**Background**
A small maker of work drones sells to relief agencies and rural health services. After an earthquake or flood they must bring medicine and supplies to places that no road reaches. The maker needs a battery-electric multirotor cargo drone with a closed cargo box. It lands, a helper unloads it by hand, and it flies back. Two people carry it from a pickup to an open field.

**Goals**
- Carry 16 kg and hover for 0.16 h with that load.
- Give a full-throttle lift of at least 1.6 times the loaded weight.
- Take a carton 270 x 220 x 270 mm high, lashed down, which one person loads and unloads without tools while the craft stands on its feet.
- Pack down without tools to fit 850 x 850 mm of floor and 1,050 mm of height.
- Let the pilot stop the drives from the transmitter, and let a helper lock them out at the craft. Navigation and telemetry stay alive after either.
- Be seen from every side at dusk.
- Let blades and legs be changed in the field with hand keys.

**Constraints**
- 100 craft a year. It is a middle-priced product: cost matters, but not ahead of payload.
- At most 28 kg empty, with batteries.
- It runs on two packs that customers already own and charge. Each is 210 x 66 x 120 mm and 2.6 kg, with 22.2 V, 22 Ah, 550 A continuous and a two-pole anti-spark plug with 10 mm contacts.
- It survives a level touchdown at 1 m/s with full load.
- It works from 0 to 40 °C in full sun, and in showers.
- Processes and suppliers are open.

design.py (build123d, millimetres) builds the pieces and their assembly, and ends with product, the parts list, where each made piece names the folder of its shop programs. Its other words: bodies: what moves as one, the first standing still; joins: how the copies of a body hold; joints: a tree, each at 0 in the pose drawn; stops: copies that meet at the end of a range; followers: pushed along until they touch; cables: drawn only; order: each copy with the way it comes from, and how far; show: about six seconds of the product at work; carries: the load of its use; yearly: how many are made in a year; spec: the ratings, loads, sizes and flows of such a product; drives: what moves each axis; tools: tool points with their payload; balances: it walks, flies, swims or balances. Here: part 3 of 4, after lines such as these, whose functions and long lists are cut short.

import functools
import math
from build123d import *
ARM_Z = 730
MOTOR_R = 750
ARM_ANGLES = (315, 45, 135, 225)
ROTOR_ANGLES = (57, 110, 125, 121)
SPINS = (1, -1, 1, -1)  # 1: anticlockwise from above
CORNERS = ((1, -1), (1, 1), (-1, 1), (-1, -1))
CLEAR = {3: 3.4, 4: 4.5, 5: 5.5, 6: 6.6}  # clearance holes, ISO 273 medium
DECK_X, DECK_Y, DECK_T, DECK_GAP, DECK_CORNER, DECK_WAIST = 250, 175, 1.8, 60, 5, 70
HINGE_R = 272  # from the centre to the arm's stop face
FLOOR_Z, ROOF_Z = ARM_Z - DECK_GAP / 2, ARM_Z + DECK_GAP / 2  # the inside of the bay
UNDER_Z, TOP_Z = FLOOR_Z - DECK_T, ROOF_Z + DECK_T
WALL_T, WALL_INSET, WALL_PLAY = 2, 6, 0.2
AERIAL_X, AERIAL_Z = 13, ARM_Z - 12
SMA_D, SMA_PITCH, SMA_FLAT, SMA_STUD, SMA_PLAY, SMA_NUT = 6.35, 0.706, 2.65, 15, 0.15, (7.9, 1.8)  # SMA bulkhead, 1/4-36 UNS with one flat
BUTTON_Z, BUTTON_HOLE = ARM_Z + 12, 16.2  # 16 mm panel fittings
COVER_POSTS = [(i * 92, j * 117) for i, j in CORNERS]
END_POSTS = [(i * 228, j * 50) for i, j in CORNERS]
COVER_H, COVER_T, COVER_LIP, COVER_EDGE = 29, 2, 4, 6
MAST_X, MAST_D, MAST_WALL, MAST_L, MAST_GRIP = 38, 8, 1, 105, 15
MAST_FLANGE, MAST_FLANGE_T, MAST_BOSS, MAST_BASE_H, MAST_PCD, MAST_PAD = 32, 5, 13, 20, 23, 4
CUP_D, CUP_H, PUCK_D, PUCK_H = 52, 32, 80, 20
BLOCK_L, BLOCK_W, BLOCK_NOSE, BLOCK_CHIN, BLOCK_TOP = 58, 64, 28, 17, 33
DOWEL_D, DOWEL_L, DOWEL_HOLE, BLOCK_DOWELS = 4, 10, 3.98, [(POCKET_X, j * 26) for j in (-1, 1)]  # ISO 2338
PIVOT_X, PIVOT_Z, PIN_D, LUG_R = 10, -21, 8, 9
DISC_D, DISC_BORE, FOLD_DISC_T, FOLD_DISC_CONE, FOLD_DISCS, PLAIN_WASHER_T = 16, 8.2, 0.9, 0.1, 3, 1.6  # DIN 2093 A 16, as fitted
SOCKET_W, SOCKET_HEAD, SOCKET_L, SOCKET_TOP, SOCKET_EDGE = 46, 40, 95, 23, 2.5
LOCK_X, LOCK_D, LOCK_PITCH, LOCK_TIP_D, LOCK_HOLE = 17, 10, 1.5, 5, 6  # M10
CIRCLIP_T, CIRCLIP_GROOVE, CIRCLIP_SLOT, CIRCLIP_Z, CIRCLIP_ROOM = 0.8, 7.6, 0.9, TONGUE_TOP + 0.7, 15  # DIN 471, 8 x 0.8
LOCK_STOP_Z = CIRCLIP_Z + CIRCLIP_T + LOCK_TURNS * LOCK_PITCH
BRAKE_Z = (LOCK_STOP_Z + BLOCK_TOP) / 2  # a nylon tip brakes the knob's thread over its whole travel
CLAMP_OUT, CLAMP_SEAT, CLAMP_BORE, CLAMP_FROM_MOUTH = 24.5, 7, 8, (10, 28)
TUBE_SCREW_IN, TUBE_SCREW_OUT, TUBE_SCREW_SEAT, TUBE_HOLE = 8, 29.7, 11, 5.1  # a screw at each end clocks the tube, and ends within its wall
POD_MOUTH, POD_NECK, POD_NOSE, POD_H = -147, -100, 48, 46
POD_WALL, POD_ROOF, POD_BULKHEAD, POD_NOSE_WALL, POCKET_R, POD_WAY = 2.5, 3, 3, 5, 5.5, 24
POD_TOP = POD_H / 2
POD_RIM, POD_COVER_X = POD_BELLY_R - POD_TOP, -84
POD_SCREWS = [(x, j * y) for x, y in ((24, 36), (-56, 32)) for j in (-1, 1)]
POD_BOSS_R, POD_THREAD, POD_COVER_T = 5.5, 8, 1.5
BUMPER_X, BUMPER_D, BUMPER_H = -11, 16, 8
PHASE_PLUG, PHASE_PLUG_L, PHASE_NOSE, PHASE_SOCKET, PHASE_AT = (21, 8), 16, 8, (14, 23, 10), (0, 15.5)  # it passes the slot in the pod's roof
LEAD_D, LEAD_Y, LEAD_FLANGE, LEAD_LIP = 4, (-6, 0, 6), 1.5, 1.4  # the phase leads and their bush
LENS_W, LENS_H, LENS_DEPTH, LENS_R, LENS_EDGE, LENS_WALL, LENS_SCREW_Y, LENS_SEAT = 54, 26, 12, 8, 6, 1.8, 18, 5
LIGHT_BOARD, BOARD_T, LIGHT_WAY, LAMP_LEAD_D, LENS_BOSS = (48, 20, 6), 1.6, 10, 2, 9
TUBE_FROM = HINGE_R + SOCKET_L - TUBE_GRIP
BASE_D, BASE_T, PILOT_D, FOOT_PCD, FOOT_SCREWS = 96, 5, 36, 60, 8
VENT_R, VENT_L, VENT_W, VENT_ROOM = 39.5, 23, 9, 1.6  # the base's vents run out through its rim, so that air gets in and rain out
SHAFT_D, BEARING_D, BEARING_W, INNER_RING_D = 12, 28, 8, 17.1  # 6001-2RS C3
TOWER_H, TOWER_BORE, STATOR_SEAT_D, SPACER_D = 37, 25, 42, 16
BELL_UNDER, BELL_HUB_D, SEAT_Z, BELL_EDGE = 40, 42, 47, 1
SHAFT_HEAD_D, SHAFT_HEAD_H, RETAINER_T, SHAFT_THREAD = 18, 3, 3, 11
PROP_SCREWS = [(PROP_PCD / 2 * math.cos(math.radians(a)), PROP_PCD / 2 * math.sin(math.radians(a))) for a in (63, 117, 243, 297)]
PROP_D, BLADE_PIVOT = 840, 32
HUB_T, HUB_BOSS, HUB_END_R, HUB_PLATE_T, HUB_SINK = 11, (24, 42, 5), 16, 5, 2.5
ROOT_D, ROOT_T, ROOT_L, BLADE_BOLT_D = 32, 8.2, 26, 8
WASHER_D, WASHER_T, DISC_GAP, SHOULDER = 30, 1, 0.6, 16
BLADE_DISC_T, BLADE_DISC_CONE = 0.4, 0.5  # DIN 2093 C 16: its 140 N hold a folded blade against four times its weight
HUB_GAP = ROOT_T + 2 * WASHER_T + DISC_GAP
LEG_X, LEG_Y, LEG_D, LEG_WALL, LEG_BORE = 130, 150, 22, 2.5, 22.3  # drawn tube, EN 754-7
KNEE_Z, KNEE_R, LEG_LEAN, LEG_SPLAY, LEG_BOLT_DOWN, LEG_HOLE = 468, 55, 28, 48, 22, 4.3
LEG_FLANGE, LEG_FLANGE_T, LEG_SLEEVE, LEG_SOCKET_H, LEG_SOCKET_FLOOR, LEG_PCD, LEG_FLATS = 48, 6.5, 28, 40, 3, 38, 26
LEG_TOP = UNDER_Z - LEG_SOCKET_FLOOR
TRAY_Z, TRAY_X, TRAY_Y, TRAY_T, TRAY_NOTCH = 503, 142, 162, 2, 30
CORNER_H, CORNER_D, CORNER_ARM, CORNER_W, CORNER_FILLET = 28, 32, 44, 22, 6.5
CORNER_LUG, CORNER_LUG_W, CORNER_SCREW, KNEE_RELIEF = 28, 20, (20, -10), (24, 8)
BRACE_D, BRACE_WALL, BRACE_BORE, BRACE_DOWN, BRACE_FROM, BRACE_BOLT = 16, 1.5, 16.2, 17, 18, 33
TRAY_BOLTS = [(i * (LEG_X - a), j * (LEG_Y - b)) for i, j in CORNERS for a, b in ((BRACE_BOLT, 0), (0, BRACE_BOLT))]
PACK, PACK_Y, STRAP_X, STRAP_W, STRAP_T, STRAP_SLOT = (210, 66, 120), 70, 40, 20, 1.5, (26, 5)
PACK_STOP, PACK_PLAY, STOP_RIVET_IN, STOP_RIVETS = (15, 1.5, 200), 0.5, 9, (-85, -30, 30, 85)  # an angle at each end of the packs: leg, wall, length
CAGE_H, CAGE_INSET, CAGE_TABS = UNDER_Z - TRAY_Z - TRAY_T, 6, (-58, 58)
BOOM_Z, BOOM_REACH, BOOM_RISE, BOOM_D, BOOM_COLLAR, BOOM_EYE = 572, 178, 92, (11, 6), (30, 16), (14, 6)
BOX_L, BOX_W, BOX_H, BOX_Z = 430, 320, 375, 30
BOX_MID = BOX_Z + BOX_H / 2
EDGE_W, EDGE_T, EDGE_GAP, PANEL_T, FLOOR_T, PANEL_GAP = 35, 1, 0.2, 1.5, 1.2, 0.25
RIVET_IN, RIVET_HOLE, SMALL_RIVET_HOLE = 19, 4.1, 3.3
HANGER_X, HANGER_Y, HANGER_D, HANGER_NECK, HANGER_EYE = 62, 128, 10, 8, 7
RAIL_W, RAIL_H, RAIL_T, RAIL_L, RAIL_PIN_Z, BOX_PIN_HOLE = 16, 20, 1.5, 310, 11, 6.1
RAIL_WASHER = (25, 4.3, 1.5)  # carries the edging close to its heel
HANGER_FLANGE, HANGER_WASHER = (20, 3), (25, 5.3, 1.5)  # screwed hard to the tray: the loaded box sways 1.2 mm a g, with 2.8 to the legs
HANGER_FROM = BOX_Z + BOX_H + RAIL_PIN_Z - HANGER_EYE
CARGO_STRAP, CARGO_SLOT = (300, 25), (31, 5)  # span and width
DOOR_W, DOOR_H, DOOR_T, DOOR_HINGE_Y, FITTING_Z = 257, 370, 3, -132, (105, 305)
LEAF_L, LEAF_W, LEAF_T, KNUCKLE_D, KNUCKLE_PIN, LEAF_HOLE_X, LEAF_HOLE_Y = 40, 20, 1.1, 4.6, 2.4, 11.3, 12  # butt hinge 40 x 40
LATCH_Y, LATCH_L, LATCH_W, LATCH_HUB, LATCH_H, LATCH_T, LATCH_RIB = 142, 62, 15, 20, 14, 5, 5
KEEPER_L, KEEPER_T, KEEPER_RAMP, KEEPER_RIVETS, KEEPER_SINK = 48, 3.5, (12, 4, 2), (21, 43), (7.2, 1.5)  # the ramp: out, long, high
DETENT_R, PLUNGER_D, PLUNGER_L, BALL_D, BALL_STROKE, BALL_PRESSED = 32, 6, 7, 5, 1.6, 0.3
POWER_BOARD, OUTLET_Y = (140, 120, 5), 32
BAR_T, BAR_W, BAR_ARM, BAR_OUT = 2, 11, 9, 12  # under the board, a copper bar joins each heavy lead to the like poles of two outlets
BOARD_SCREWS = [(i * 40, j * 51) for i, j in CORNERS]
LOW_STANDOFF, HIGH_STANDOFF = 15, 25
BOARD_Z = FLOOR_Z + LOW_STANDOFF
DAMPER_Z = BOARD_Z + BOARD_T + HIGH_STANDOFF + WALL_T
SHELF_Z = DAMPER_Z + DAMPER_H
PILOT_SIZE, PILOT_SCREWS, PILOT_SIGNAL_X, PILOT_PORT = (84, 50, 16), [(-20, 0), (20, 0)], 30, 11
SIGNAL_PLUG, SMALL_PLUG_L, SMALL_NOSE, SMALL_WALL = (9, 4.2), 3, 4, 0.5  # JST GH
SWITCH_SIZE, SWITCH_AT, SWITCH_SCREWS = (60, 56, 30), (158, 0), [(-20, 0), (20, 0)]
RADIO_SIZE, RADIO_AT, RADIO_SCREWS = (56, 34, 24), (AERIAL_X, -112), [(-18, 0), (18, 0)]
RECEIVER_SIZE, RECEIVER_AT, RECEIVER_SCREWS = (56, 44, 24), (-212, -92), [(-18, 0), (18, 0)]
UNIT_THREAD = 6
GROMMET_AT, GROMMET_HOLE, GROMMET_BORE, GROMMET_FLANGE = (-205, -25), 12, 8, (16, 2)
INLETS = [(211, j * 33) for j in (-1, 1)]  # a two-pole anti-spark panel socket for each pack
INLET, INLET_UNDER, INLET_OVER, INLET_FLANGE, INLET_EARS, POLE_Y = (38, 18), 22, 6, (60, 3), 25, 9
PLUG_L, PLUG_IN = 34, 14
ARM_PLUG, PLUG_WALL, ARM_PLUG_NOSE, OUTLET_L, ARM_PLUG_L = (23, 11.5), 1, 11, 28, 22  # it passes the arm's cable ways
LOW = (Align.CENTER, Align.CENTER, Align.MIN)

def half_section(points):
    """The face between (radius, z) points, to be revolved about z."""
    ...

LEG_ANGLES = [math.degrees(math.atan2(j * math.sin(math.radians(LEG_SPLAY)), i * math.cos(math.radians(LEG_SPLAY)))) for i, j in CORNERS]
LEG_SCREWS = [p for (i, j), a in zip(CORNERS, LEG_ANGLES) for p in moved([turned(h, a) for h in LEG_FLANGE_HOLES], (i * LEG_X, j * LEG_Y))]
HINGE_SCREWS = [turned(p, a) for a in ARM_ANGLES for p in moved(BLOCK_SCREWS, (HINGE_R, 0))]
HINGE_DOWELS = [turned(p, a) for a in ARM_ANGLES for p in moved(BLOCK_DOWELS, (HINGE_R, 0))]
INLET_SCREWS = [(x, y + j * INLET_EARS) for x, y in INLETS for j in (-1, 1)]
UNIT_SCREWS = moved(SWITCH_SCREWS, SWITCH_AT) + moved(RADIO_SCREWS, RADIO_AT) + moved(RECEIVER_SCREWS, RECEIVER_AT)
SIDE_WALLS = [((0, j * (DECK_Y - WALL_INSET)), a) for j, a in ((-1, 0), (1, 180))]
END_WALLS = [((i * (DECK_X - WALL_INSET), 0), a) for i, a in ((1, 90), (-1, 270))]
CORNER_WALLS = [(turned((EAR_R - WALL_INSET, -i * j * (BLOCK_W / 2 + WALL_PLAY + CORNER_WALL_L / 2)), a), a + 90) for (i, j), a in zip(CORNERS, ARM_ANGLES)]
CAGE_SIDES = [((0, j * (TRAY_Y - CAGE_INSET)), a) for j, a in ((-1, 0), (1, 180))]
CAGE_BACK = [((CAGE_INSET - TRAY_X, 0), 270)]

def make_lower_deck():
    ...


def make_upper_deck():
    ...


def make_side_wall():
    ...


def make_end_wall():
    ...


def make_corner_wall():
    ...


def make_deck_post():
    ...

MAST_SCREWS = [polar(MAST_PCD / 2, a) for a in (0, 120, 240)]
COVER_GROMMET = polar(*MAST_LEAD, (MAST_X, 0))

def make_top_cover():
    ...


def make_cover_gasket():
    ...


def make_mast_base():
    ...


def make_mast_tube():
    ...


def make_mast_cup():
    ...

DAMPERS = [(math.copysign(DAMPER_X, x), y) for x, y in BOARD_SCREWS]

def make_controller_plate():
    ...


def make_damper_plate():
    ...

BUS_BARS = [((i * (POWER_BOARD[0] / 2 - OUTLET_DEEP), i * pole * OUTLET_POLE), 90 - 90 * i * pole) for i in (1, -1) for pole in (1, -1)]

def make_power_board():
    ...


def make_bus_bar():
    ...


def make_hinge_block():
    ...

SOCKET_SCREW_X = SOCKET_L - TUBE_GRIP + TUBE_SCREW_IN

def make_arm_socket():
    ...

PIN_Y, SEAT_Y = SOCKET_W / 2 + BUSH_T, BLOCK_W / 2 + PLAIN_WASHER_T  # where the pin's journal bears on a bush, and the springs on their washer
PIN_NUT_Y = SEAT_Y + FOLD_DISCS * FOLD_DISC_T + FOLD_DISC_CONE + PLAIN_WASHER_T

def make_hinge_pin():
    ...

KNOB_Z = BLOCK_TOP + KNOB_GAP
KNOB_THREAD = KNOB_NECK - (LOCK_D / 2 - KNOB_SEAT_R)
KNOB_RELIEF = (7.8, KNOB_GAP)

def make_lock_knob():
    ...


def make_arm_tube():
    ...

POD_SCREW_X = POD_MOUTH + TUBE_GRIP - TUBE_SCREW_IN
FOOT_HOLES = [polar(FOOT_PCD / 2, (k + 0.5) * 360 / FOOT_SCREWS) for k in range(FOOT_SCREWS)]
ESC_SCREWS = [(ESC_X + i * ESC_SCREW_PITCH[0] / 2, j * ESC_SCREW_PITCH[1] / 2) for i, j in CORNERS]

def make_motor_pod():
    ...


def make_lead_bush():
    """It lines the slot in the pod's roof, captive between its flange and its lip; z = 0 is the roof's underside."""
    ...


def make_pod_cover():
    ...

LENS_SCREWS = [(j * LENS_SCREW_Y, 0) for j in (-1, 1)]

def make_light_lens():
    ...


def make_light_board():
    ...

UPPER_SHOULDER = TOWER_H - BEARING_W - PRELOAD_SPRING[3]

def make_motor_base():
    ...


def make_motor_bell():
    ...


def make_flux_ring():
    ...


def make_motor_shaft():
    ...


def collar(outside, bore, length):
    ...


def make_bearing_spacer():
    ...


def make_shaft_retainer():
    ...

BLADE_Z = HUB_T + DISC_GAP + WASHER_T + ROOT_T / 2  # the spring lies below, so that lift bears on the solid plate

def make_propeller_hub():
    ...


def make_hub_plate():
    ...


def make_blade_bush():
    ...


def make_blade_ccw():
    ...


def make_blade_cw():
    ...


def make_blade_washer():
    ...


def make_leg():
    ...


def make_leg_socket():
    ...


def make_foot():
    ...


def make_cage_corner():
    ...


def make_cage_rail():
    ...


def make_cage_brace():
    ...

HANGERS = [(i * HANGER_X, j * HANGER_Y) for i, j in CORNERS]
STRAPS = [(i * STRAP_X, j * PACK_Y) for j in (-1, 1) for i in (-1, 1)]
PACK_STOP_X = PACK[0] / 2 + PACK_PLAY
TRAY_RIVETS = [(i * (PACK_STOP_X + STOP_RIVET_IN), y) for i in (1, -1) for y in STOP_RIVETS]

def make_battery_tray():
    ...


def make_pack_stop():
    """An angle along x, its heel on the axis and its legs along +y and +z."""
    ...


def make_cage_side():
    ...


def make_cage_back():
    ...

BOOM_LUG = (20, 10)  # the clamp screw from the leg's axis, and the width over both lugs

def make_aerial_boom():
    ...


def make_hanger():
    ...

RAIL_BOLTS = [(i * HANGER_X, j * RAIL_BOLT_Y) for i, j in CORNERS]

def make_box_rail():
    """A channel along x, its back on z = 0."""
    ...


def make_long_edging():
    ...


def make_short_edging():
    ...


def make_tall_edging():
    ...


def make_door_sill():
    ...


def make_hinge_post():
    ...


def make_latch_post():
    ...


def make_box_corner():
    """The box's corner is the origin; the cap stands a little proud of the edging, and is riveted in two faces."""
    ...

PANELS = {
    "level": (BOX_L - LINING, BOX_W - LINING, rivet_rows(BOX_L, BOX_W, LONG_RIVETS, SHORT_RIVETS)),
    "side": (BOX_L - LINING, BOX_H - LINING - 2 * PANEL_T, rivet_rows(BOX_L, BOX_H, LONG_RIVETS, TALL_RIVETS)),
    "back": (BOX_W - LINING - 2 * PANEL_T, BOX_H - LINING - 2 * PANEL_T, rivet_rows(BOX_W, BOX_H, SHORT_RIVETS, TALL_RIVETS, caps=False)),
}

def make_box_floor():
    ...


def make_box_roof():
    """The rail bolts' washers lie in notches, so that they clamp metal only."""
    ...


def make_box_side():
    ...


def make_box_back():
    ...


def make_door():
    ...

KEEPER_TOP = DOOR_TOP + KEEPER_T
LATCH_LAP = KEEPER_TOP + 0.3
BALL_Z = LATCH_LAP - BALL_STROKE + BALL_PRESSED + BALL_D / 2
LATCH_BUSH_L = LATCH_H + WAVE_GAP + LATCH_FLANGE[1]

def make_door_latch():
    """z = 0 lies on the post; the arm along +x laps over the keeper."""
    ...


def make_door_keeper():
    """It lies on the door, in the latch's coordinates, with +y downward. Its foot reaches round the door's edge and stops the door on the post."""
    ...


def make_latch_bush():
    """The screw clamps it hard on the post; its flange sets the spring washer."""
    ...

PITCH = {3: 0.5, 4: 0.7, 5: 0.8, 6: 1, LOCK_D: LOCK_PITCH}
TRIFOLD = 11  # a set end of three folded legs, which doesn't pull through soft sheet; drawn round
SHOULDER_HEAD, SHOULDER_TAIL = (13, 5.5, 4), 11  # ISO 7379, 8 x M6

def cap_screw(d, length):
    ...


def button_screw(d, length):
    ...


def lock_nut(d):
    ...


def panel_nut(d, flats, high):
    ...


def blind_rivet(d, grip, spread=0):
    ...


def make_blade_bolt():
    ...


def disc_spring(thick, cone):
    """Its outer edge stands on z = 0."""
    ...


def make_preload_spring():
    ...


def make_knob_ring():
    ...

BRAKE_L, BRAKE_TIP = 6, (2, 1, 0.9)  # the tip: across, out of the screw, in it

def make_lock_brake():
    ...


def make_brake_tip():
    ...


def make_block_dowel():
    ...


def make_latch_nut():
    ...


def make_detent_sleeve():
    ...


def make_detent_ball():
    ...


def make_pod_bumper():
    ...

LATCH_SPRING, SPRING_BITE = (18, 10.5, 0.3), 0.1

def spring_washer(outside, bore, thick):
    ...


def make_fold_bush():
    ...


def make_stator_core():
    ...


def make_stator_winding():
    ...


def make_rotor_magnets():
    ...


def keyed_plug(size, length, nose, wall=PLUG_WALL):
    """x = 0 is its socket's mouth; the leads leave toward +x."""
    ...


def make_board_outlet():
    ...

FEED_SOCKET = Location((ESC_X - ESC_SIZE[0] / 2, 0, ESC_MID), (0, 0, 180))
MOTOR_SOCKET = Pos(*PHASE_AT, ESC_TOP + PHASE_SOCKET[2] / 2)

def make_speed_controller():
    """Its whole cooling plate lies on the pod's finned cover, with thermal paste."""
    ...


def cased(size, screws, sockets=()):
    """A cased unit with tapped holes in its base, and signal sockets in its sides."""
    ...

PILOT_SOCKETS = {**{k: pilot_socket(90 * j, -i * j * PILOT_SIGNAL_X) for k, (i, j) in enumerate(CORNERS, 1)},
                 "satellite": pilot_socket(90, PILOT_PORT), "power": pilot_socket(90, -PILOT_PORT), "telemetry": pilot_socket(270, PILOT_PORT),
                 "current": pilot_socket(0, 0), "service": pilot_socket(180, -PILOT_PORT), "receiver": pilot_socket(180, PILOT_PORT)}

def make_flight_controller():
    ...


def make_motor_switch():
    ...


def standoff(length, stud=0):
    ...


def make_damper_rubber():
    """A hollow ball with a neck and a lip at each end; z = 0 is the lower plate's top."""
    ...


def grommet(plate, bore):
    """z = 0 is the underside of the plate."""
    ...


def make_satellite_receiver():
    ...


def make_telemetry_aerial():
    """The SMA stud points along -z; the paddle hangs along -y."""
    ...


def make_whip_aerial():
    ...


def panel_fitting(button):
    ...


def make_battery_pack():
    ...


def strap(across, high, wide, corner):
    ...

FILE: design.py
def plug_section(tight=0):
    """Round at one pole and square at the other, so that it goes in one way only."""
    with BuildSketch() as section:
        Rectangle(INLET[1] - 4 + tight, INLET[0] - 10 + tight)
        fillet(section.vertices().group_by(Axis.Y)[0], INLET[1] / 2 - 3)
    return section.sketch


def make_battery_socket():
    """z = 0 is the flange's face on the deck."""
    with BuildPart() as socket:
        with BuildSketch(Plane.XY.offset(-INLET_UNDER)):
            SlotOverall(*INLET, rotation=90)
        extrude(amount=INLET_UNDER + DECK_T + INLET_OVER)
        with BuildSketch():
            SlotOverall(INLET_FLANGE[0], INLET[1], rotation=90)
            with GridLocations(0, 2 * INLET_EARS, 1, 2):
                Circle(CLEAR[3] / 2, mode=Mode.SUBTRACT)
        extrude(amount=-INLET_FLANGE[1])
        extrude(Plane.XY.offset(-INLET_UNDER) * plug_section(), PLUG_IN + 1, mode=Mode.SUBTRACT)
    return socket.part


def make_battery_plug():
    with BuildPart() as plug:
        with BuildSketch():
            SlotOverall(*INLET, rotation=90)
        extrude(amount=-PLUG_L)
        chamfer(plug.edges().group_by(Axis.Z)[0], 2)
        extrude(plug_section(0.04), PLUG_IN)
    return plug.part


CHARGE_PLUG_R = 8


def make_charge_plug():
    r = CHARGE_PLUG_R
    with BuildPart() as plug:
        revolve(half_section([(0, 0), (5, 0), (r, 10), (r, 21), (r - 1, 22), (r, 23), (r, 35), (5, 45), (0, 45)]), Axis.Z)
    return plug.part


BOX_PIN, CLIP_WIRE, CLIP_L, CLIP_AT = (6, 22, 10, 2), 1.5, 30, 18.5  # ISO 2341 B: shank, length, head, head's height


def make_box_pin():
    d, length, head, high = BOX_PIN
    with BuildPart() as pin:
        revolve(half_section([(0, -length), (d / 2 - 0.8, -length), (d / 2 - 0.02, 2 - length), (d / 2 - 0.02, 0), (head / 2, 0), (head / 2, high - 1), (head / 2 - 1, high), (0, high)]), Axis.Z)
        with Locations(Plane.YZ.shift_origin((0, 0, -CLIP_AT))):
            Hole(0.8)
    return pin.part


def make_pin_clip():
    """The straight leg lies along x in the pin's cross hole; the waved leg grips the pin."""
    grip, loop, bend, y = (BOX_PIN[0] + CLIP_WIRE) / 2, 2.4 * CLIP_WIRE, 2 * CLIP_WIRE, 3.2 * CLIP_WIRE
    x = math.sqrt((grip + bend) ** 2 - y ** 2)
    back = -x - math.sqrt((bend + loop) ** 2 - (y - loop) ** 2)
    f, g, tip = loop / (loop + bend), grip / (grip + bend), CLIP_L + back - loop
    with BuildPart() as clip:
        with BuildLine() as wire:
            last = Line((tip, 0), (back, 0))
            for end in ((back - f * (x + back), loop + f * (y - loop)), (-g * x, g * y), (g * x, g * y), (x + 0.77 * bend, y - 0.64 * bend)):
                last = TangentArc(last @ 1, end, tangent=last % 1)
        with BuildSketch(Plane.YZ.offset(tip)):
            Circle(CLIP_WIRE / 2)
        sweep(path=wire.line)
    return clip.part


def hinge_leaf(side, knuckles):
    pitch, wide = LEAF_L / 3, LEAF_W - KNUCKLE_D / 2 - 0.2
    with BuildPart() as leaf:
        with Locations((side * (LEAF_W - wide / 2), 0, 0)):
            Box(wide, LEAF_L, LEAF_T, align=LOW)
        for k in knuckles:
            with Locations((side * (KNUCKLE_D / 4 + 0.1), k * pitch, 0)):
                Box(KNUCKLE_D / 2 + 0.2, pitch - 0.15, LEAF_T, align=LOW)
            with Locations(Location((0, k * pitch, KNUCKLE_D / 2), (90, 0, 0))):
                Cylinder(KNUCKLE_D / 2, pitch - 0.15)
        with Locations((side * LEAF_HOLE_X, 0)), GridLocations(0, 2 * LEAF_HOLE_Y, 1, 2):
            Hole(SMALL_RIVET_HOLE / 2)
        with Locations(Location((0, 0, KNUCKLE_D / 2), (90, 0, 0))):
            Cylinder(KNUCKLE_PIN / 2 + 0.03 * (side > 0), LEAF_L, mode=Mode.SUBTRACT if side > 0 else Mode.ADD)
    return leaf.part


# ================================================================ Places
UP, DOWN = (0, 0, 1), (0, 0, -1)
FLIP = Rot(180, 0, 0)


def facing(at, way):
    return Location(Plane(at, z_dir=way))


def framed(at, y, z):
    return Location(Plane(at, x_dir=Vector(y).cross(Vector(z)), z_dir=z))


def over(points, z):
    return [Pos(x, y, z) for x, y in points]


def under(points, z):
    return [Pos(x, y, z) * FLIP for x, y in points]


def each(frames, *places):
    return [frame * place for frame in frames for place in places]


def point(frame, *at):
    return [round(v, 3) for v in (frame * Pos(*at)).position]


def way(frame, *along):
    return [round(v, 4) for v in ((frame * Pos(*along)).position - frame.position).normalized()]


def wall_places(walls, z=ARM_Z):
    return [Location((*at, z), (0, 0, a)) * Rot(90, 0, 0) * Pos(0, 0, -WALL_T / 2) for at, a in walls]


ARMS = [Location((0, 0, ARM_Z), (0, 0, a)) for a in ARM_ANGLES]
HINGES = each(ARMS, Pos(HINGE_R, 0, 0))
BRAKES = each(HINGES, facing((LOCK_X + LOCK_D / 2, 0, BRAKE_Z), (1, 0, 0)))
PODS = each(ARMS, Pos(MOTOR_R, 0, 0))
MOTORS = each(PODS, Pos(0, 0, POD_TOP))
ROTORS = [motor * Rot(0, 0, r - a) for motor, r, a in zip(MOTORS, ROTOR_ANGLES, ARM_ANGLES)]
HUBS = each(ROTORS, Pos(0, 0, SEAT_Z))
BLADE_SEATS = [Rot(0, 0, a) * Pos(BLADE_PIVOT, 0, 0) for a in (0, 180)]
PIVOTS = each(HUBS, *BLADE_SEATS)
NOSES = each(PODS, Location(Plane.YZ.offset(POD_NOSE)))
BEARINGS = [Pos(0, 0, -POD_ROOF), Pos(0, 0, TOWER_H - BEARING_W)]
LEGS = [Location((i * LEG_X, j * LEG_Y, LEG_TOP), (0, 0, a)) for (i, j), a in zip(CORNERS, LEG_ANGLES)]
SOLE_OUT = KNEE_Z * math.tan(math.radians(LEG_LEAN))
CAGE_CORNERS = [Location((i * LEG_X, j * LEG_Y, TRAY_Z), (0, 0, a - 45)) for (i, j), a in zip(CORNERS, ARM_ANGLES)]
BOOM = Location((-LEG_X, -LEG_Y, BOOM_Z), (0, 0, 180))
MAST = Pos(MAST_X, 0, TOP_Z + COVER_H)
MAST_FOOT = MAST_BASE_H - MAST_GRIP
CUP_Z = MAST_FOOT + MAST_L - MAST_GRIP
PADDLE_AT = framed((AERIAL_X, WALL_INSET - DECK_Y - WALL_T / 2, AERIAL_Z), UP, (0, -1, 0))
FITTINGS = [framed((i * (DECK_X - WALL_INSET + WALL_T / 2), 0, BUTTON_Z), UP, (i, 0, 0)) for i in (1, -1)]
PACK_Z = TRAY_Z + TRAY_T
ARM_PLUGS = [Location((i * POWER_BOARD[0] / 2, j * OUTLET_Y, BOARD_Z + BOARD_T + ARM_PLUG[1] / 2), (0, 0, 90 - 90 * i)) for i, j in CORNERS]
PILOT = Pos(0, 0, SHELF_Z + WALL_T)
CHARGE_PLUGS = [facing((PACK[0] / 2 - 5, -PACK_Y, PACK_Z + PACK[2] + CHARGE_PLUG_R), (-1, 0, 0)), facing((205, 104, 610), (0.2, 1, 0.4))]

BOX_TOP = BOX_Z + BOX_H
LEVELS = ((BOX_Z, 1), (BOX_TOP, -1))  # height, and the way into the box
FLOOR_FACE, ROOF_FACE = Pos(0, 0, BOX_Z) * FLIP, Pos(0, 0, BOX_TOP)
SIDE_FACES = [framed((0, j * BOX_W / 2, BOX_MID), UP, (0, j, 0)) for j in (-1, 1)]
BACK_FACE, DOOR_FACE = [framed((i * BOX_L / 2, 0, BOX_MID), UP, (i, 0, 0)) for i in (-1, 1)]
LINED = Pos(0, 0, -EDGE_T - PANEL_T)
BOX_PINS = [framed((i * (HANGER_X + RAIL_W / 2), j * HANGER_Y, BOX_TOP + RAIL_PIN_Z), UP, (i, 0, 0)) for i, j in CORNERS]

RIVET_FACES = [(ROOF_FACE, [p for p in PANELS["level"][2] if p not in RAIL_BOLTS]), *[(face, PANELS["side"][2]) for face in SIDE_FACES], (BACK_FACE, PANELS["back"][2])]
CAP_SIGNS = [(i, j, k) for k in (-1, 1) for i, j in CORNERS]
CAPS = [framed((i * BOX_L / 2, j * BOX_W / 2, BOX_MID + k * BOX_H / 2), *[(0, -j, 0), (0, 0, -k)][::-i * j * k]) for i, j, k in CAP_SIGNS]
DOOR_HINGES = [DOOR_FACE * Pos(DOOR_HINGE_Y, z - BOX_MID, 0) for z in FITTING_Z]
LATCHES = [DOOR_FACE * Location((LATCH_Y, z - BOX_MID, 0), (0, 0, 180)) for z in FITTING_Z]

# Screws: their name, then the standard, diameter and length. All that go into tapped holes take medium thread locker.
SCREWS = {
    "Post screw": ("ISO7380", 4, 8), "Cover screw": ("ISO7380", 4, 12), "Block screw": ("ISO7380", 5, 10), "Leg socket screw": ("ISO7380", 4, 8),
    "Board screw": ("ISO7380", 4, 8), "Unit screw": ("ISO7380", 3, 6), "Socket screw": ("ISO4762", 3, 10), "Controller screw": ("ISO7380", 3, 6), "Mast screw": ("ISO7380", 3, 8),
    "Tube screw": ("ISO7380", 5, 12), "Clamp screw": ("ISO4762", 4, 16), "Motor screw": ("ISO4762", 4, 8), "Retainer screw": ("ISO7380", 5, 12), "Speed controller screw": ("ISO4762", 3, 6),
    "Pod cover screw": ("ISO4762", 3, 8), "Lens screw": ("ISO4762", 3, 10), "Hub screw": ("ISO4762", 4, 30), "Leg bolt": ("ISO4762", 4, 35), "Corner screw": ("ISO4762", 5, 20),
    "Tray bolt": ("ISO4762", 4, 40), "Boom screw": ("ISO4762", 3, 16), "Hanger screw": ("ISO7380", 5, 12), "Rail bolt": ("ISO4762", 4, 10), "Latch screw": ("ISO7380", 5, 20),
}
LOCK_NUTS = {"Pin nut": 6, "Leg nut": 4, "Tray nut": 4, "Boom nut": 3, "Socket nut": 3, "Rail nut": 4}


def fastener(name):
    if name in LOCK_NUTS:
        return lock_nut(LOCK_NUTS[name])
    standard, d, length = SCREWS[name]
    return (cap_screw if standard == "ISO4762" else button_screw)(d, length)


def copies(piece, places):
    return [place * piece for place in places]


if __name__ == "__main__":
    RIGHT, LEFT = (0, 1, 0), (0, -1, 0)
    assembly = Compound(children=[
        Pos(0, 0, UNDER_Z) * make_lower_deck(),  # Lower deck-1
        Pos(0, 0, TOP_Z) * FLIP * make_upper_deck(),  # Upper deck-1
        *copies(make_side_wall(), wall_places(SIDE_WALLS)),  # Side wall
        *copies(make_end_wall(), wall_places(END_WALLS)),  # End wall
        *copies(make_corner_wall(), wall_places(CORNER_WALLS)),  # Corner wall
        *copies(make_deck_post(), over(COVER_POSTS + END_POSTS, FLOOR_Z)),  # Deck post
        *copies(fastener("Post screw"), under(COVER_POSTS + END_POSTS, UNDER_Z) + over(END_POSTS, TOP_Z)),  # Post screw
        Pos(0, 0, TOP_Z) * make_top_cover(),  # Top cover-1
        Pos(0, 0, TOP_Z) * make_cover_gasket(),  # Cover gasket-1
        *copies(fastener("Cover screw"), over(COVER_POSTS, TOP_Z + COVER_LIP)),  # Cover screw
        MAST * make_mast_base(),  # Mast base-1
        *copies(fastener("Mast screw"), each([MAST], *under(MAST_SCREWS, -MAST_PAD))),  # Mast screw
        Pos(*COVER_GROMMET, TOP_Z + COVER_H - COVER_T) * grommet(COVER_T, LEAD_D),  # Cover grommet-1
        MAST * Location((0, 0, MAST_FOOT), (0, -90, 0)) * make_mast_tube(),  # Mast tube-1
        MAST * Pos(0, 0, CUP_Z) * make_mast_cup(),  # Mast cup-1
        MAST * Pos(0, 0, CUP_Z + CUP_H) * make_satellite_receiver(),  # Satellite receiver-1

        *copies(standoff(LOW_STANDOFF), over(BOARD_SCREWS, FLOOR_Z)),  # Board standoff
        *copies(fastener("Board screw"), under(BOARD_SCREWS, UNDER_Z) + over(BOARD_SCREWS, DAMPER_Z)),  # Board screw
        Pos(0, 0, BOARD_Z) * make_power_board(),  # Power board-1
        *copies(make_board_outlet(), ARM_PLUGS),  # Board outlet
        *copies(make_bus_bar(), [Location((*at, BOARD_Z - BAR_T), (0, 0, a)) for at, a in BUS_BARS]),  # Bus bar
        *copies(keyed_plug(ARM_PLUG, ARM_PLUG_L, ARM_PLUG_NOSE), ARM_PLUGS + each(PODS, FEED_SOCKET)),  # Arm plug
        *copies(standoff(HIGH_STANDOFF, 8), over(BOARD_SCREWS, BOARD_Z + BOARD_T)),  # Tall standoff
        *copies(make_damper_plate(), over([(0, y) for x, y in BOARD_SCREWS if x > 0], DAMPER_Z - WALL_T)),  # Damper plate
        *copies(make_damper_rubber(), over(DAMPERS, DAMPER_Z)),  # Damper rubber
        Pos(0, 0, SHELF_Z) * make_controller_plate(),  # Controller plate-1
        PILOT * make_flight_controller(),  # Flight controller-1
        *copies(keyed_plug(SIGNAL_PLUG, SMALL_PLUG_L, SMALL_NOSE, SMALL_WALL), each([PILOT], *PILOT_SOCKETS.values())),  # Signal plug
        *copies(fastener("Controller screw"), under(PILOT_SCREWS, SHELF_Z)),  # Controller screw
        Pos(*SWITCH_AT, FLOOR_Z) * make_motor_switch(),  # Motor switch-1
        Pos(*RADIO_AT, FLOOR_Z) * cased(RADIO_SIZE, RADIO_SCREWS),  # Telemetry radio-1
        Pos(*RECEIVER_AT, UNDER_Z) * FLIP * cased(RECEIVER_SIZE, RECEIVER_SCREWS),  # Control receiver-1
        *copies(fastener("Unit screw"), under(UNIT_SCREWS[:4], UNDER_Z) + over(UNIT_SCREWS[4:], FLOOR_Z)),  # Unit screw
        Pos(*GROMMET_AT, UNDER_Z) * grommet(DECK_T, GROMMET_BORE),  # Grommet-1
        *copies(make_battery_socket(), over(INLETS, UNDER_Z)),  # Battery socket
        *copies(fastener("Socket screw"), under(INLET_SCREWS, UNDER_Z - INLET_FLANGE[1])),  # Socket screw
        *copies(fastener("Socket nut"), over(INLET_SCREWS, FLOOR_Z)),  # Socket nut
        FITTINGS[0] * panel_fitting(True),  # Stop button-1
        FITTINGS[1] * panel_fitting(False),  # Service socket-1
        *copies(panel_nut(16, 19, 3), each(FITTINGS, Pos(0, 0, -WALL_T) * FLIP)),  # Panel nut
        PADDLE_AT * make_telemetry_aerial(),  # Telemetry aerial-1
        BOOM * Pos(BOOM_REACH, 0, BOOM_RISE - BOOM_EYE[1]) * make_whip_aerial(),  # Whip aerial-1
        *copies(panel_nut(SMA_D, *SMA_NUT), [PADDLE_AT * Pos(0, 0, -WALL_T) * FLIP, BOOM * Pos(BOOM_REACH, 0, BOOM_RISE)]),  # Aerial nut

        *copies(make_hinge_block(), HINGES),  # Hinge block
        *copies(fastener("Block screw"), under(HINGE_SCREWS, UNDER_Z) + over(HINGE_SCREWS, TOP_Z)),  # Block screw
        *copies(make_block_dowel(), over(HINGE_DOWELS, UNDER_Z)),  # Block dowel
        *copies(make_hinge_pin(), each(HINGES, framed((PIVOT_X, PIN_Y, PIVOT_Z), UP, LEFT))),  # Hinge pin
        *copies(collar(DISC_D, 8.4, PLAIN_WASHER_T), each(HINGES, facing((PIVOT_X, -BLOCK_W / 2, PIVOT_Z), LEFT))),  # Spring seat
        *copies(disc_spring(FOLD_DISC_T, FOLD_DISC_CONE), each(HINGES, *[facing((PIVOT_X, -SEAT_Y - n * FOLD_DISC_T, PIVOT_Z), LEFT) for n in range(FOLD_DISCS)])),  # Fold spring
        *copies(collar(12, 6.4, PLAIN_WASHER_T), each(HINGES, facing((PIVOT_X, PLAIN_WASHER_T - PIN_NUT_Y, PIVOT_Z), LEFT))),  # Pin washer
        *copies(fastener("Pin nut"), each(HINGES, facing((PIVOT_X, -PIN_NUT_Y, PIVOT_Z), LEFT))),  # Pin nut
        *copies(make_lock_knob(), each(HINGES, Pos(LOCK_X, 0, KNOB_Z) * FLIP)),  # Lock knob
        *copies(make_knob_ring(), each(HINGES, Pos(LOCK_X, 0, CIRCLIP_Z))),  # Knob ring
        *copies(make_lock_brake(), BRAKES),  # Lock brake
        *copies(make_brake_tip(), BRAKES),  # Brake tip
        *copies(make_arm_socket(), HINGES),  # Arm socket
        *copies(make_fold_bush(), each(HINGES, *[facing((PIVOT_X, j * SOCKET_W / 2, PIVOT_Z), (0, j, 0)) for j in (1, -1)])),  # Fold bush
        *copies(make_arm_tube(), each(ARMS, Pos(TUBE_FROM, 0, 0))),  # Arm tube
        *copies(fastener("Tube screw"), each(ARMS, Pos(HINGE_R + SOCKET_SCREW_X, 0, -TUBE_SCREW_OUT) * FLIP, facing((MOTOR_R + POD_SCREW_X, TUBE_SCREW_OUT, 0), RIGHT))),  # Tube screw
        *copies(fastener("Clamp screw"), each(ARMS, *[facing((HINGE_R + SOCKET_L - x, CLAMP_SEAT, -CLAMP_OUT), RIGHT) for x in CLAMP_FROM_MOUTH],
                                              *[Pos(MOTOR_R + POD_MOUTH + x, CLAMP_OUT, CLAMP_SEAT) for x in CLAMP_FROM_MOUTH])),  # Clamp screw
        *copies(make_motor_pod(), PODS),  # Motor pod
        *copies(make_lead_bush(), each(MOTORS, Pos(-VENT_R, 0, -POD_ROOF))),  # Lead bush
        *copies(make_speed_controller(), PODS),  # Speed controller
        *copies(fastener("Speed controller screw"), each(PODS, *under(ESC_SCREWS, POD_RIM - POD_COVER_T))),  # Speed controller screw
        *copies(keyed_plug(PHASE_PLUG, PHASE_PLUG_L, PHASE_NOSE), each(PODS, MOTOR_SOCKET)),  # Phase plug
        *copies(make_pod_cover(), PODS),  # Pod cover
        *copies(fastener("Pod cover screw"), each(PODS, *under(POD_SCREWS, POD_RIM - POD_COVER_T))),  # Pod cover screw
        *copies(make_pod_bumper(), each(PODS, Pos(BUMPER_X, 0, -POD_TOP))),  # Pod bumper
        *copies(make_light_board(), NOSES),  # Light board
        *copies(make_light_lens(), NOSES),  # Light lens
        *copies(fastener("Lens screw"), each(NOSES, *over(LENS_SCREWS, LENS_SEAT))),  # Lens screw

        *copies(make_motor_base(), MOTORS),  # Motor base
        *copies(fastener("Motor screw"), each(MOTORS, *under(FOOT_HOLES, -POD_ROOF))),  # Motor screw
        *copies(make_stator_core(), MOTORS),  # Stator core
        *copies(make_stator_winding(), MOTORS),  # Stator winding
        *copies(collar(BEARING_D, INNER_RING_D + 0.1, BEARING_W), each(MOTORS, *BEARINGS)),  # Bearing outer ring
        *copies(collar(INNER_RING_D, SHAFT_D, BEARING_W), each(ROTORS, *BEARINGS)),  # Bearing inner ring
        *copies(make_preload_spring(), each(MOTORS, Pos(0, 0, UPPER_SHOULDER))),  # Preload spring
        *copies(make_bearing_spacer(), each(ROTORS, Pos(0, 0, BEARING_W - POD_ROOF))),  # Bearing spacer
        *copies(make_motor_shaft(), ROTORS),  # Motor shaft
        *copies(make_shaft_retainer(), each(ROTORS, Pos(0, 0, -POD_ROOF - RETAINER_T))),  # Shaft retainer
        *copies(fastener("Retainer screw"), each(ROTORS, Pos(0, 0, -POD_ROOF - RETAINER_T) * FLIP)),  # Retainer screw
        *copies(make_motor_bell(), ROTORS),  # Motor bell
        *copies(make_flux_ring(), ROTORS),  # Flux ring
        *copies(make_rotor_magnets(), ROTORS),  # Rotor magnets
        *copies(make_propeller_hub(), HUBS),  # Propeller hub
        *copies(make_hub_plate(), each(HUBS, Pos(0, 0, HUB_T + HUB_GAP))),  # Hub plate
        *copies(fastener("Hub screw"), each(HUBS, *over(PROP_SCREWS, HUB_T + HUB_GAP + HUB_PLATE_T - HUB_SINK))),  # Hub screw
        *copies(make_blade_bolt(), each(PIVOTS, Pos(0, 0, HUB_T))),  # Blade bolt
        *copies(make_blade_washer(), each(PIVOTS, Pos(0, 0, HUB_T + DISC_GAP), Pos(0, 0, BLADE_Z + ROOT_T / 2))),  # Blade washer
        *copies(disc_spring(BLADE_DISC_T, BLADE_DISC_CONE), each(PIVOTS, Pos(0, 0, HUB_T + (DISC_GAP + BLADE_DISC_T + BLADE_DISC_CONE) / 2) * FLIP)),  # Blade spring
        *copies(make_blade_bush(), each(PIVOTS, Pos(0, 0, BLADE_Z))),  # Blade bush
        *copies(make_blade_ccw(), each(each(HUBS[0::2], *BLADE_SEATS), Pos(0, 0, BLADE_Z))),  # Blade CCW
        *copies(make_blade_cw(), each(each(HUBS[1::2], *BLADE_SEATS), Pos(0, 0, BLADE_Z))),  # Blade CW

        *copies(make_leg_socket(), each(LEGS, Pos(0, 0, LEG_SOCKET_FLOOR) * FLIP)),  # Leg socket
        *copies(fastener("Leg socket screw"), over(LEG_SCREWS, FLOOR_Z)),  # Leg socket screw
        *copies(make_leg(), LEGS),  # Leg
        *copies(fastener("Leg bolt"), each(LEGS, facing((0, LEG_FLATS / 2, -LEG_BOLT_DOWN), RIGHT))),  # Leg bolt
        *copies(fastener("Leg nut"), each(LEGS, facing((0, -LEG_FLATS / 2, -LEG_BOLT_DOWN), LEFT))),  # Leg nut
        *copies(make_foot(), each(LEGS, Location((SOLE_OUT, 0, -LEG_TOP), (0, -LEG_LEAN, 0)))),  # Foot
        *copies(make_cage_corner(), CAGE_CORNERS),  # Cage corner
        *copies(fastener("Corner screw"), each(CAGE_CORNERS, Rot(0, 0, 45) * facing((CORNER_SCREW[0], CORNER_LUG_W / 2, CORNER_SCREW[1]), RIGHT))),  # Corner screw
        *copies(make_cage_rail(), [Location((BRACE_FROM - LEG_X, j * LEG_Y, TRAY_Z - BRACE_DOWN), (90, 0, 0)) for j in (-1, 1)]),  # Cage rail
        *copies(make_cage_brace(), [framed((i * LEG_X, BRACE_FROM - LEG_Y, TRAY_Z - BRACE_DOWN), DOWN, (-1, 0, 0)) for i in (1, -1)]),  # Cage brace
        Pos(0, 0, TRAY_Z) * make_battery_tray(),  # Battery tray-1
        *copies(fastener("Tray bolt"), over(TRAY_BOLTS, PACK_Z)),  # Tray bolt
        *copies(fastener("Tray nut"), under(TRAY_BOLTS, TRAY_Z - CORNER_H)),  # Tray nut
        *copies(make_pack_stop(), [framed((i * PACK_STOP_X, 0, PACK_Z), (i, 0, 0), UP) for i in (1, -1)]),  # Pack stop
        *copies(blind_rivet(3.2, TRAY_T + PACK_STOP[1]), under(TRAY_RIVETS, TRAY_Z)),  # Stop rivet
        *copies(make_battery_pack(), [Pos(0, j * PACK_Y, PACK_Z) for j in (-1, 1)]),  # Battery pack
        *copies(strap(PACK[1], PACK[2] + TRAY_T, STRAP_W, 1), over(STRAPS, TRAY_Z)),  # Battery strap
        *copies(make_cage_side(), wall_places(CAGE_SIDES, PACK_Z + CAGE_H / 2)),  # Cage side
        *copies(make_cage_back(), wall_places(CAGE_BACK, PACK_Z + CAGE_H / 2)),  # Cage back
        *copies(make_battery_plug(), over(INLETS, UNDER_Z - INLET_UNDER)),  # Battery plug
        *copies(make_charge_plug(), CHARGE_PLUGS),  # Charge plug
        BOOM * make_aerial_boom(),  # Aerial boom-1
        BOOM * facing((-BOOM_LUG[0], BOOM_LUG[1] / 2, 0), RIGHT) * fastener("Boom screw"),  # Boom screw-1
        BOOM * facing((-BOOM_LUG[0], -BOOM_LUG[1] / 2, 0), LEFT) * fastener("Boom nut"),  # Boom nut-1

        *copies(make_hanger(), over(HANGERS, HANGER_FROM)),  # Hanger
        *copies(collar(*HANGER_WASHER), over(HANGERS, PACK_Z)),  # Hanger washer
        *copies(fastener("Hanger screw"), over(HANGERS, PACK_Z + HANGER_WASHER[2])),  # Hanger screw
        *copies(make_box_pin(), BOX_PINS),  # Box pin
        *copies(collar(12, 6.4, 1.6), each(BOX_PINS, Pos(0, 0, -RAIL_W) * FLIP)),  # Clip washer
        *copies(make_pin_clip(), each(BOX_PINS, Pos(0, 0, -CLIP_AT))),  # Pin clip
        *copies(make_box_rail(), [Location((i * HANGER_X, 0, BOX_TOP), (0, 0, 90)) for i in (1, -1)]),  # Box rail
        *copies(fastener("Rail bolt"), over(RAIL_BOLTS, BOX_TOP + RAIL_T)),  # Rail bolt
        *copies(collar(*RAIL_WASHER), under(RAIL_BOLTS, BOX_TOP - EDGE_T)),  # Rail washer
        *copies(fastener("Rail nut"), under(RAIL_BOLTS, BOX_TOP - EDGE_T - RAIL_WASHER[2])),  # Rail nut
        FLOOR_FACE * Pos(0, 0, -EDGE_T - FLOOR_T) * make_box_floor(),  # Box floor-1
        Location((0, 0, BOX_Z + EDGE_T), (0, 0, 90)) * strap(CARGO_STRAP[0], FLOOR_T, CARGO_STRAP[1], 0.2),  # Cargo strap-1
        ROOF_FACE * LINED * make_box_roof(),  # Box roof-1
        *copies(make_box_side(), each(SIDE_FACES, LINED)),  # Box side
        BACK_FACE * LINED * make_box_back(),  # Box back-1
        *copies(make_long_edging(), [framed((0, j * BOX_W / 2, z), (0, -j, 0), (0, 0, k)) for z, k in LEVELS for j in (-1, 1)]),  # Long edging
        *copies(make_short_edging(), [framed((-BOX_L / 2, 0, z), (1, 0, 0), (0, 0, k)) for z, k in LEVELS]),  # Short edging
        *copies(make_door_sill(), [framed((BOX_L / 2, 0, z), (-1, 0, 0), (0, 0, k)) for z, k in LEVELS]),  # Door sill
        *copies(make_tall_edging(), [framed((-BOX_L / 2, j * BOX_W / 2, BOX_MID), (1, 0, 0), (0, -j, 0)) for j in (-1, 1)]),  # Tall edging
        framed((BOX_L / 2, -BOX_W / 2, BOX_MID), (-1, 0, 0), RIGHT) * make_hinge_post(),  # Hinge post-1
        framed((BOX_L / 2, BOX_W / 2, BOX_MID), (-1, 0, 0), LEFT) * make_latch_post(),  # Latch post-1
        *copies(make_box_corner(), CAPS),  # Box corner
        *copies(blind_rivet(4, EDGE_T + FLOOR_T), each([FLOOR_FACE], *over(PANELS["level"][2], 0))),  # Floor rivet
        *copies(blind_rivet(4, EDGE_T + PANEL_T, TRIFOLD), [face * Pos(x, y) for face, holes in RIVET_FACES for x, y in holes]),  # Box rivet
        DOOR_FACE * Pos(0, 0, LEAF_T) * make_door(),  # Door-1
        *copies(hinge_leaf(-1, (-1, 1)), DOOR_HINGES),  # Fixed leaf
        *copies(hinge_leaf(1, (0,)), DOOR_HINGES),  # Moving leaf
        *copies(blind_rivet(3.2, LEAF_T + EDGE_T), each(DOOR_HINGES, *[Pos(-LEAF_HOLE_X, j * LEAF_HOLE_Y, LEAF_T) for j in (-1, 1)])),  # Post rivet
        *copies(blind_rivet(3.2, LEAF_T + DOOR_T), each(DOOR_HINGES, *[Pos(LEAF_HOLE_X, j * LEAF_HOLE_Y, LEAF_T + DOOR_T) for j in (-1, 1)])),  # Door rivet
        *copies(make_door_keeper(), LATCHES),  # Door keeper
        *copies(blind_rivet(3.2, KEEPER_TOP - KEEPER_SINK[1] - LEAF_T), each(LATCHES, *[Pos(x, 0, KEEPER_TOP - KEEPER_SINK[1]) for x in KEEPER_RIVETS])),  # Keeper rivet
        *copies(make_door_latch(), LATCHES),  # Door latch
        *copies(make_detent_sleeve(), each(LATCHES, Pos(DETENT_R, 0, LATCH_LAP))),  # Detent sleeve
        *copies(make_detent_ball(), each(LATCHES, Pos(DETENT_R, 0, BALL_Z))),  # Detent ball
        *copies(make_latch_bush(), LATCHES),  # Latch bush
        *copies(spring_washer(*LATCH_SPRING), each(LATCHES, Pos(0, 0, LATCH_H))),  # Latch spring
        *copies(fastener("Latch screw"), each(LATCHES, Pos(0, 0, LATCH_BUSH_L))),  # Latch screw
        *copies(make_latch_nut(), each(LATCHES, Pos(0, 0, -EDGE_T) * FLIP)),  # Latch nut
    ])


# ================================================================ The product
def run(name, first, last=None):
    return [f"{name}-{n}" for n in range(first, (last or first) + 1)]


def of(k, name, count=1):
    """The copies of a piece on the k-th arm, leg or fitting, where each has so many."""
    return run(name, (k - 1) * count + 1, k * count)


def blade_of(k, side):
    return f"Blade {'CCW' if SPINS[k - 1] > 0 else 'CW'}-{(k - 1) // 2 * 2 + side}"

def made(material, finish, *names, **more):
    return {name: {"folder": name.lower().replace(" ", "_"), "material": material, "finish": finish, **more} for name in names}


def bought(what, material, finish, grams, **more):
    return {"bought": what, "material": material, "finish": finish, "grams": grams, **more}


def thread(male, d, start, end, at=(0, 0), pitch=None):
    return {"male": male, "d": d, "pitch": pitch or PITCH[d], "from": [*at, start], "to": [*at, end]}


def tapped(screws, z=0):
    return [thread(False, 3, z, z + UNIT_THREAD + 1, at) for at in screws]


def put(names, source=UP, travel=60):
    return {"put": [names] if isinstance(names, str) else names, "from": list(source), "travel": travel}


def group(name, *steps):
    return {"group": name, "steps": [{"put": steps[0]}, *steps[1:]]}


BLACK, SOOT, BLUE = "black anodised", "#1b1c1f plastic", "#0b8fd6 plastic"
OUTRUNNER = "frameless outrunner motor 8820, 24 slots, 28 poles, 110 KV, 50 V 55 A, 130 A peak"
BUTT_HINGE, NYLON_TIPPED = "butt hinge 40 x 40 x 1.1, steel, 2 screws a leaf, 4 kg a pair", "set screw with nylon tip M4 x 6, socket 2"
PLUNGER = "smooth ball plunger 6 x 7, stainless, 10 to 18 N"
PIECES = {
    **made("phenolic laminate", "#17181b plastic", "Side wall", "End wall", "Corner wall", "Cage side", "Cage back", "Controller plate", "Damper plate"),
    **made("aluminium 6061-T6", BLACK, "Deck post", "Mast base", "Mast tube", "Motor pod", "Pod cover", "Motor base", "Motor bell", "Leg", "Leg socket", "Cage corner", "Cage rail", "Cage brace", "Bearing spacer",
           "Latch bush"),
    **made("aluminium 6061-T6", "aluminium", "Hanger"),
    **made("aluminium 6063-T6", BLACK, "Pack stop"),
    **made("aluminium 7075-T6", BLACK, "Lower deck", "Upper deck", "Battery tray", "Arm socket", "Propeller hub", "Hub plate", "Blade bush"),
    **made("aluminium 7075-T6", BLACK, "Hinge block", threads=[thread(False, LOCK_D, BLOCK_TOP, LOCK_STOP_Z, (LOCK_X, 0))]),
    **made("stainless steel 303", "stainless steel", "Lock knob", threads=[thread(True, LOCK_D, KNOB_THREAD, KNOB_RELIEF[1])]),
    **made("stainless steel 303", "stainless steel", "Shaft retainer", "Motor shaft"),
    **made("stainless steel 420", "stainless steel", "Hinge pin"),
    **made("mild steel S235", "black paint", "Flux ring"),
    **made("aluminium 6063-T6", "#c9cdd1 paint", "Long edging", "Short edging", "Tall edging", "Door sill", "Hinge post", "Latch post", "Box rail"),
    **made("aluminium 5052-H32", "aluminium", "Box floor"),
    **made("PP", BLUE, "Box roof", "Box side", "Box back", "Door"),
    **made("PA12", SOOT, "Top cover", "Mast cup", "Aerial boom", "Door latch"),
    **made("PA12", BLUE, "Door keeper"),
    **made("copper", "tin", "Bus bar"),
    **made("PA6", "#8b9096 plastic", "Box corner"),
    **made("PC", "#e8242c plastic", "Light lens"),
    **made("PA6-GF30", "#22262b plastic", "Blade CCW", "Blade CW"),
    **made("acetal (POM)", "black plastic", "Blade washer"),
    **made("rubber EPDM", "black rubber", "Foot", "Lead bush"),
    **made("foam", "black rubber", "Cover gasket"),
    **made("FR4", "green", "Power board", "Light board"),
    **{name: {"bought": f"{standard} M{d}x{length}"} for name, (standard, d, length) in SCREWS.items()},
    **{name: {"bought": f"ISO10511 M{d}"} for name, d in LOCK_NUTS.items()},
    "Pin washer": {"bought": "ISO7089 M6"}, "Clip washer": {"bought": "ISO7089 M6"}, "Spring seat": {"bought": "ISO7089 M8"}, "Block dowel": {"bought": f"ISO2338 {DOWEL_D}x{DOWEL_L}"},
    "Latch nut": {"bought": "CLINCH M5"},
    "Aerial nut": bought("thin panel nut 1/4-36, hexagon 7.9, 1.8 thick, brass", "brass", "nickel", 0.4, threads=[thread(False, SMA_D, 0, SMA_NUT[1], pitch=SMA_PITCH)]),
    "Bearing outer ring": {"bought": "BEARING 6001"}, "Bearing inner ring": {"bought": "BEARING 6001"},  # clearance C3
    "Preload spring": bought("wave spring washer for bearing 6001, 27.6 x 23 x 0.3, 40 N", "spring steel", "bright steel", 0.43, flexible=True),
    "Arm tube": bought("roll-wrapped carbon tube 40 x 35, ground 0 / -0.1, 110 GPa along it, sold cut to 356 and drilled", "carbon fibre", "#17181b plastic", 162),
    "Fold spring": bought("disc spring DIN 2093 A, 16 x 8.2 x 0.9, 1010 N", "spring steel 51CrV4", "phosphated, dark grey", 1.05),
    "Blade spring": bought("disc spring DIN 2093 C, 16 x 8.2 x 0.4, 154 N", "spring steel 51CrV4", "phosphated, dark grey", 0.47, flexible=True),
    "Latch spring": bought("light curved spring washer 10.5 x 18 x 0.3, 1.8 high when free, 30 N at 0.8", "stainless spring steel 301", "stainless steel", 0.4, flexible=True),
    "Knob ring": bought("shaft circlip DIN 471 8 x 0.8, groove 7.6 x 0.9", "spring steel", "blackened spring steel", 0.24, flexible=True),
    "Lock brake": bought(NYLON_TIPPED, "steel, 45H", "black steel", 0.3, threads=[thread(True, 4, BRAKE_TIP[1], BRAKE_L)]), "Brake tip": bought(NYLON_TIPPED, "pa66", "white nylon", 0.007),
    "Detent sleeve": bought(PLUNGER, "stainless steel", "stainless steel", 0.6), "Detent ball": bought(PLUNGER, "hardened stainless steel", "stainless steel", 0.5),
    "Pod bumper": bought("self-adhesive silicone rubber bumper, 16 across, 8 high, 150 C", "silicone rubber", "black rubber", 1.3),
    "Stator core": bought(OUTRUNNER, "silicon steel", "steel", 360),
    "Stator winding": bought(OUTRUNNER, "copper", "copper", 160),
    "Rotor magnets": bought(OUTRUNNER, "neodymium magnet", "nickel", 98),
    "Speed controller": bought("potted three-phase speed controller, 12 cells, 80 A, limited to 130 A peak", "aluminium and epoxy", BLACK, 105, threads=tapped(ESC_SCREWS, POD_RIM)),
    "Blade bolt": bought("shoulder screw 8 x 16, M6, ISO 7379, 12.9", "alloy steel 12.9", "blackened steel", 13.5, threads=[thread(True, 6, -2.6, -SHOULDER_TAIL)]),
    "Fold bush": bought("flanged wrapped bronze bush 8 x 10 x 10, flange 15", "phosphor bronze", "bronze", 3.3),
    "Satellite receiver": bought("satellite receiver with compass, 5 V 0.5 W, self-adhesive base", "ASA", SOOT, 60),
    "Flight controller": bought("cased flight controller with gyros, accelerometers and barometer, 5 V 3 W", "aluminium", "dark grey paint", 75, threads=tapped(PILOT_SCREWS)),
    "Motor switch": bought("solid-state motor switch with 5 A pre-charge, current sensor, fused tap and two stop inputs, 60 V 300 A, 600 A peak", "aluminium", BLACK, 170, threads=tapped(SWITCH_SCREWS)),
    "Telemetry radio": bought("telemetry radio 915 MHz, 12 V 3 W", "aluminium", BLACK, 55, threads=tapped(RADIO_SCREWS)),
    "Control receiver": bought("sealed control receiver 2.4 GHz with a stop output, 5 V 1 W", "ASA", SOOT, 50, threads=tapped(RECEIVER_SCREWS)),
    "Telemetry aerial": bought("paddle aerial 915 MHz, SMA bulkhead", "ASA", "#d08a7c plastic", 22, threads=[thread(True, SMA_D, 0, -SMA_STUD, pitch=SMA_PITCH)]),
    "Whip aerial": bought("whip aerial 2.4 GHz, SMA bulkhead", "TPU", SOOT, 8, threads=[thread(True, SMA_D, 0, SMA_STUD, pitch=SMA_PITCH)]),
    "Stop button": bought("panel push button 16 mm, latching, IP67, two contacts, 3 A", "stainless steel", "red plastic", 18, threads=[thread(True, 16, 0, -12, pitch=1)]),
    "Service socket": bought("sealed USB-C panel socket 16 mm", "PA6", SOOT, 9, threads=[thread(True, 16, 0, -12, pitch=1)]),
    "Panel nut": bought("panel nut M16 x 1", "brass", "nickel", 3, threads=[thread(False, 16, 0, 3, pitch=1)]),
    "Board standoff": bought("aluminium hexagon pillar M4, 15 long, tapped through", "aluminium", "aluminium", 1.3, threads=[thread(False, 4, 0, LOW_STANDOFF)]),
    "Tall standoff": bought("aluminium hexagon pillar M4, 25 long, with an 8 mm stud", "aluminium", "aluminium", 2.8, threads=[thread(True, 4, 0, -8), thread(False, 4, HIGH_STANDOFF, HIGH_STANDOFF - 11)]),
    "Damper rubber": bought("hollow silicone rubber damping ball, 13 between plates, 7 mm necks, 0.5 N/mm", "silicone rubber, 30 shore a", "black rubber", 0.7),
    "Grommet": bought("rubber cable bush, 8 mm bore, for a 12 mm hole in 1.8 mm plate", "rubber", "black rubber", 0.95),
    "Cover grommet": bought("split rubber cable bush, 4 mm bore, for a 12 mm hole in a 2 mm wall", "rubber", "black rubber", 1.1),
    "Hanger washer": bought("large or penny washer M5, 25 x 1.5, zinc steel", "zinc steel", "zinc steel", 5.5),
    "Rail washer": bought("large or penny washer M4, 25 x 1.5, zinc steel", "zinc steel", "zinc steel", 5.6),
    "Box pin": bought("stainless clevis pin, 6 mm, 22 long, with cross hole", "stainless steel 304", "stainless steel", 6),
    "Pin clip": bought("stainless spring R-clip, 1.5 mm wire, for a 6 mm pin", "stainless spring steel 301", "stainless steel", 1, flexible=True),
    "Battery pack": bought("lithium polymer battery pack, 6 cells, 22.2 V 22 Ah 25C, cased, with 600 A fuse, protection board and thermistor", "lithium polymer", "#143463 plastic", 2600),
    "Battery strap": bought("hook-and-loop battery strap 20 x 500", "webbing", "black fabric", 10, flexible=True),
    "Cargo strap": bought("cam-buckle lashing strap 25 x 1500, 2.5 kN", "webbing", "black fabric", 45, flexible=True),
    "Battery socket": bought("two-pole anti-spark panel socket, 10 mm contacts, 300 A, 600 A peak", "PA6 and brass", SOOT, 36),
    "Battery plug": bought("two-pole anti-spark cable plug, 10 mm contacts, 300 A, 600 A peak", "PA6 and brass", "#7d1420 plastic", 36),
    "Board outlet": bought("keyed board socket, two 6 mm contacts and two signal pins, 70 A, 150 A peak", "PA6 and brass", "#e0b000 plastic", 10),
    "Arm plug": bought("keyed cable plug, two 6 mm contacts and two signal pins, 70 A, 150 A peak", "PA6 and brass", "#e0b000 plastic", 9),
    "Phase plug": bought("keyed cable plug, three 5 mm contacts, 60 A, 130 A peak", "PA6 and brass", "#e0b000 plastic", 6),
    "Signal plug": bought("JST GH cable plug, six poles, 1 A", "PA6 and brass", "white plastic", 0.2),
    "Charge plug": bought("capped charging plug, two poles and seven balance pins, 30 A", "PA6 and brass", "#7d1420 plastic", 12),
    "Fixed leaf": bought(BUTT_HINGE, "zinc steel", "zinc steel", 9.7), "Moving leaf": bought(BUTT_HINGE, "zinc steel", "zinc steel", 7.6),
    "Box rivet": bought("tri-fold blind rivet 4 x 13.6, dome, aluminium, grip 1 to 3", "aluminium AlMg3.5", "aluminium", 0.7, set=True),
    "Floor rivet": bought("blind rivet 4 x 6, dome, aluminium, grip 1 to 3", "aluminium AlMg3.5", "aluminium", 0.6, set=True),
    "Post rivet": bought("blind rivet 3.2 x 6, dome, aluminium, grip 1.5 to 3.5", "aluminium AlMg3.5", "aluminium", 0.4, set=True),
    **{name: bought("blind rivet 3.2 x 8, dome, aluminium, grip 3.5 to 5", "aluminium AlMg3.5", "aluminium", 0.4, set=True) for name in ("Door rivet", "Keeper rivet", "Stop rivet")},
}

ON_ARM = {"Arm socket": 1, "Fold bush": 2, "Arm tube": 1, "Tube screw": 2, "Clamp screw": 4, "Motor pod": 1, "Lead bush": 1, "Speed controller": 1, "Speed controller screw": 4, "Phase plug": 1,
          "Pod cover": 1, "Pod cover screw": 4, "Pod bumper": 1, "Light board": 1, "Light lens": 1, "Lens screw": 2, "Motor base": 1, "Motor screw": FOOT_SCREWS, "Stator core": 1, "Stator winding": 1,
          "Bearing outer ring": 2, "Preload spring": 1}
ON_ROTOR = {"Bearing inner ring": 2, "Bearing spacer": 1, "Motor shaft": 1, "Shaft retainer": 1, "Retainer screw": 1, "Motor bell": 1, "Flux ring": 1, "Rotor magnets": 1, "Propeller hub": 1,
            "Hub plate": 1, "Hub screw": 4, "Blade bolt": 2, "Blade washer": 4, "Blade spring": 2}
FOUR = range(1, 5)
ACROSS = [(a + 90 - r + 90) % 180 - 90 for a, r in zip(ARM_ANGLES, ROTOR_ANGLES)]  # the turn that sets each propeller across its arm
BODIES, JOINTS, STOPS, JOINS, FOLLOWERS = {"frame": ["Lower deck-1"]}, [], [], [], []
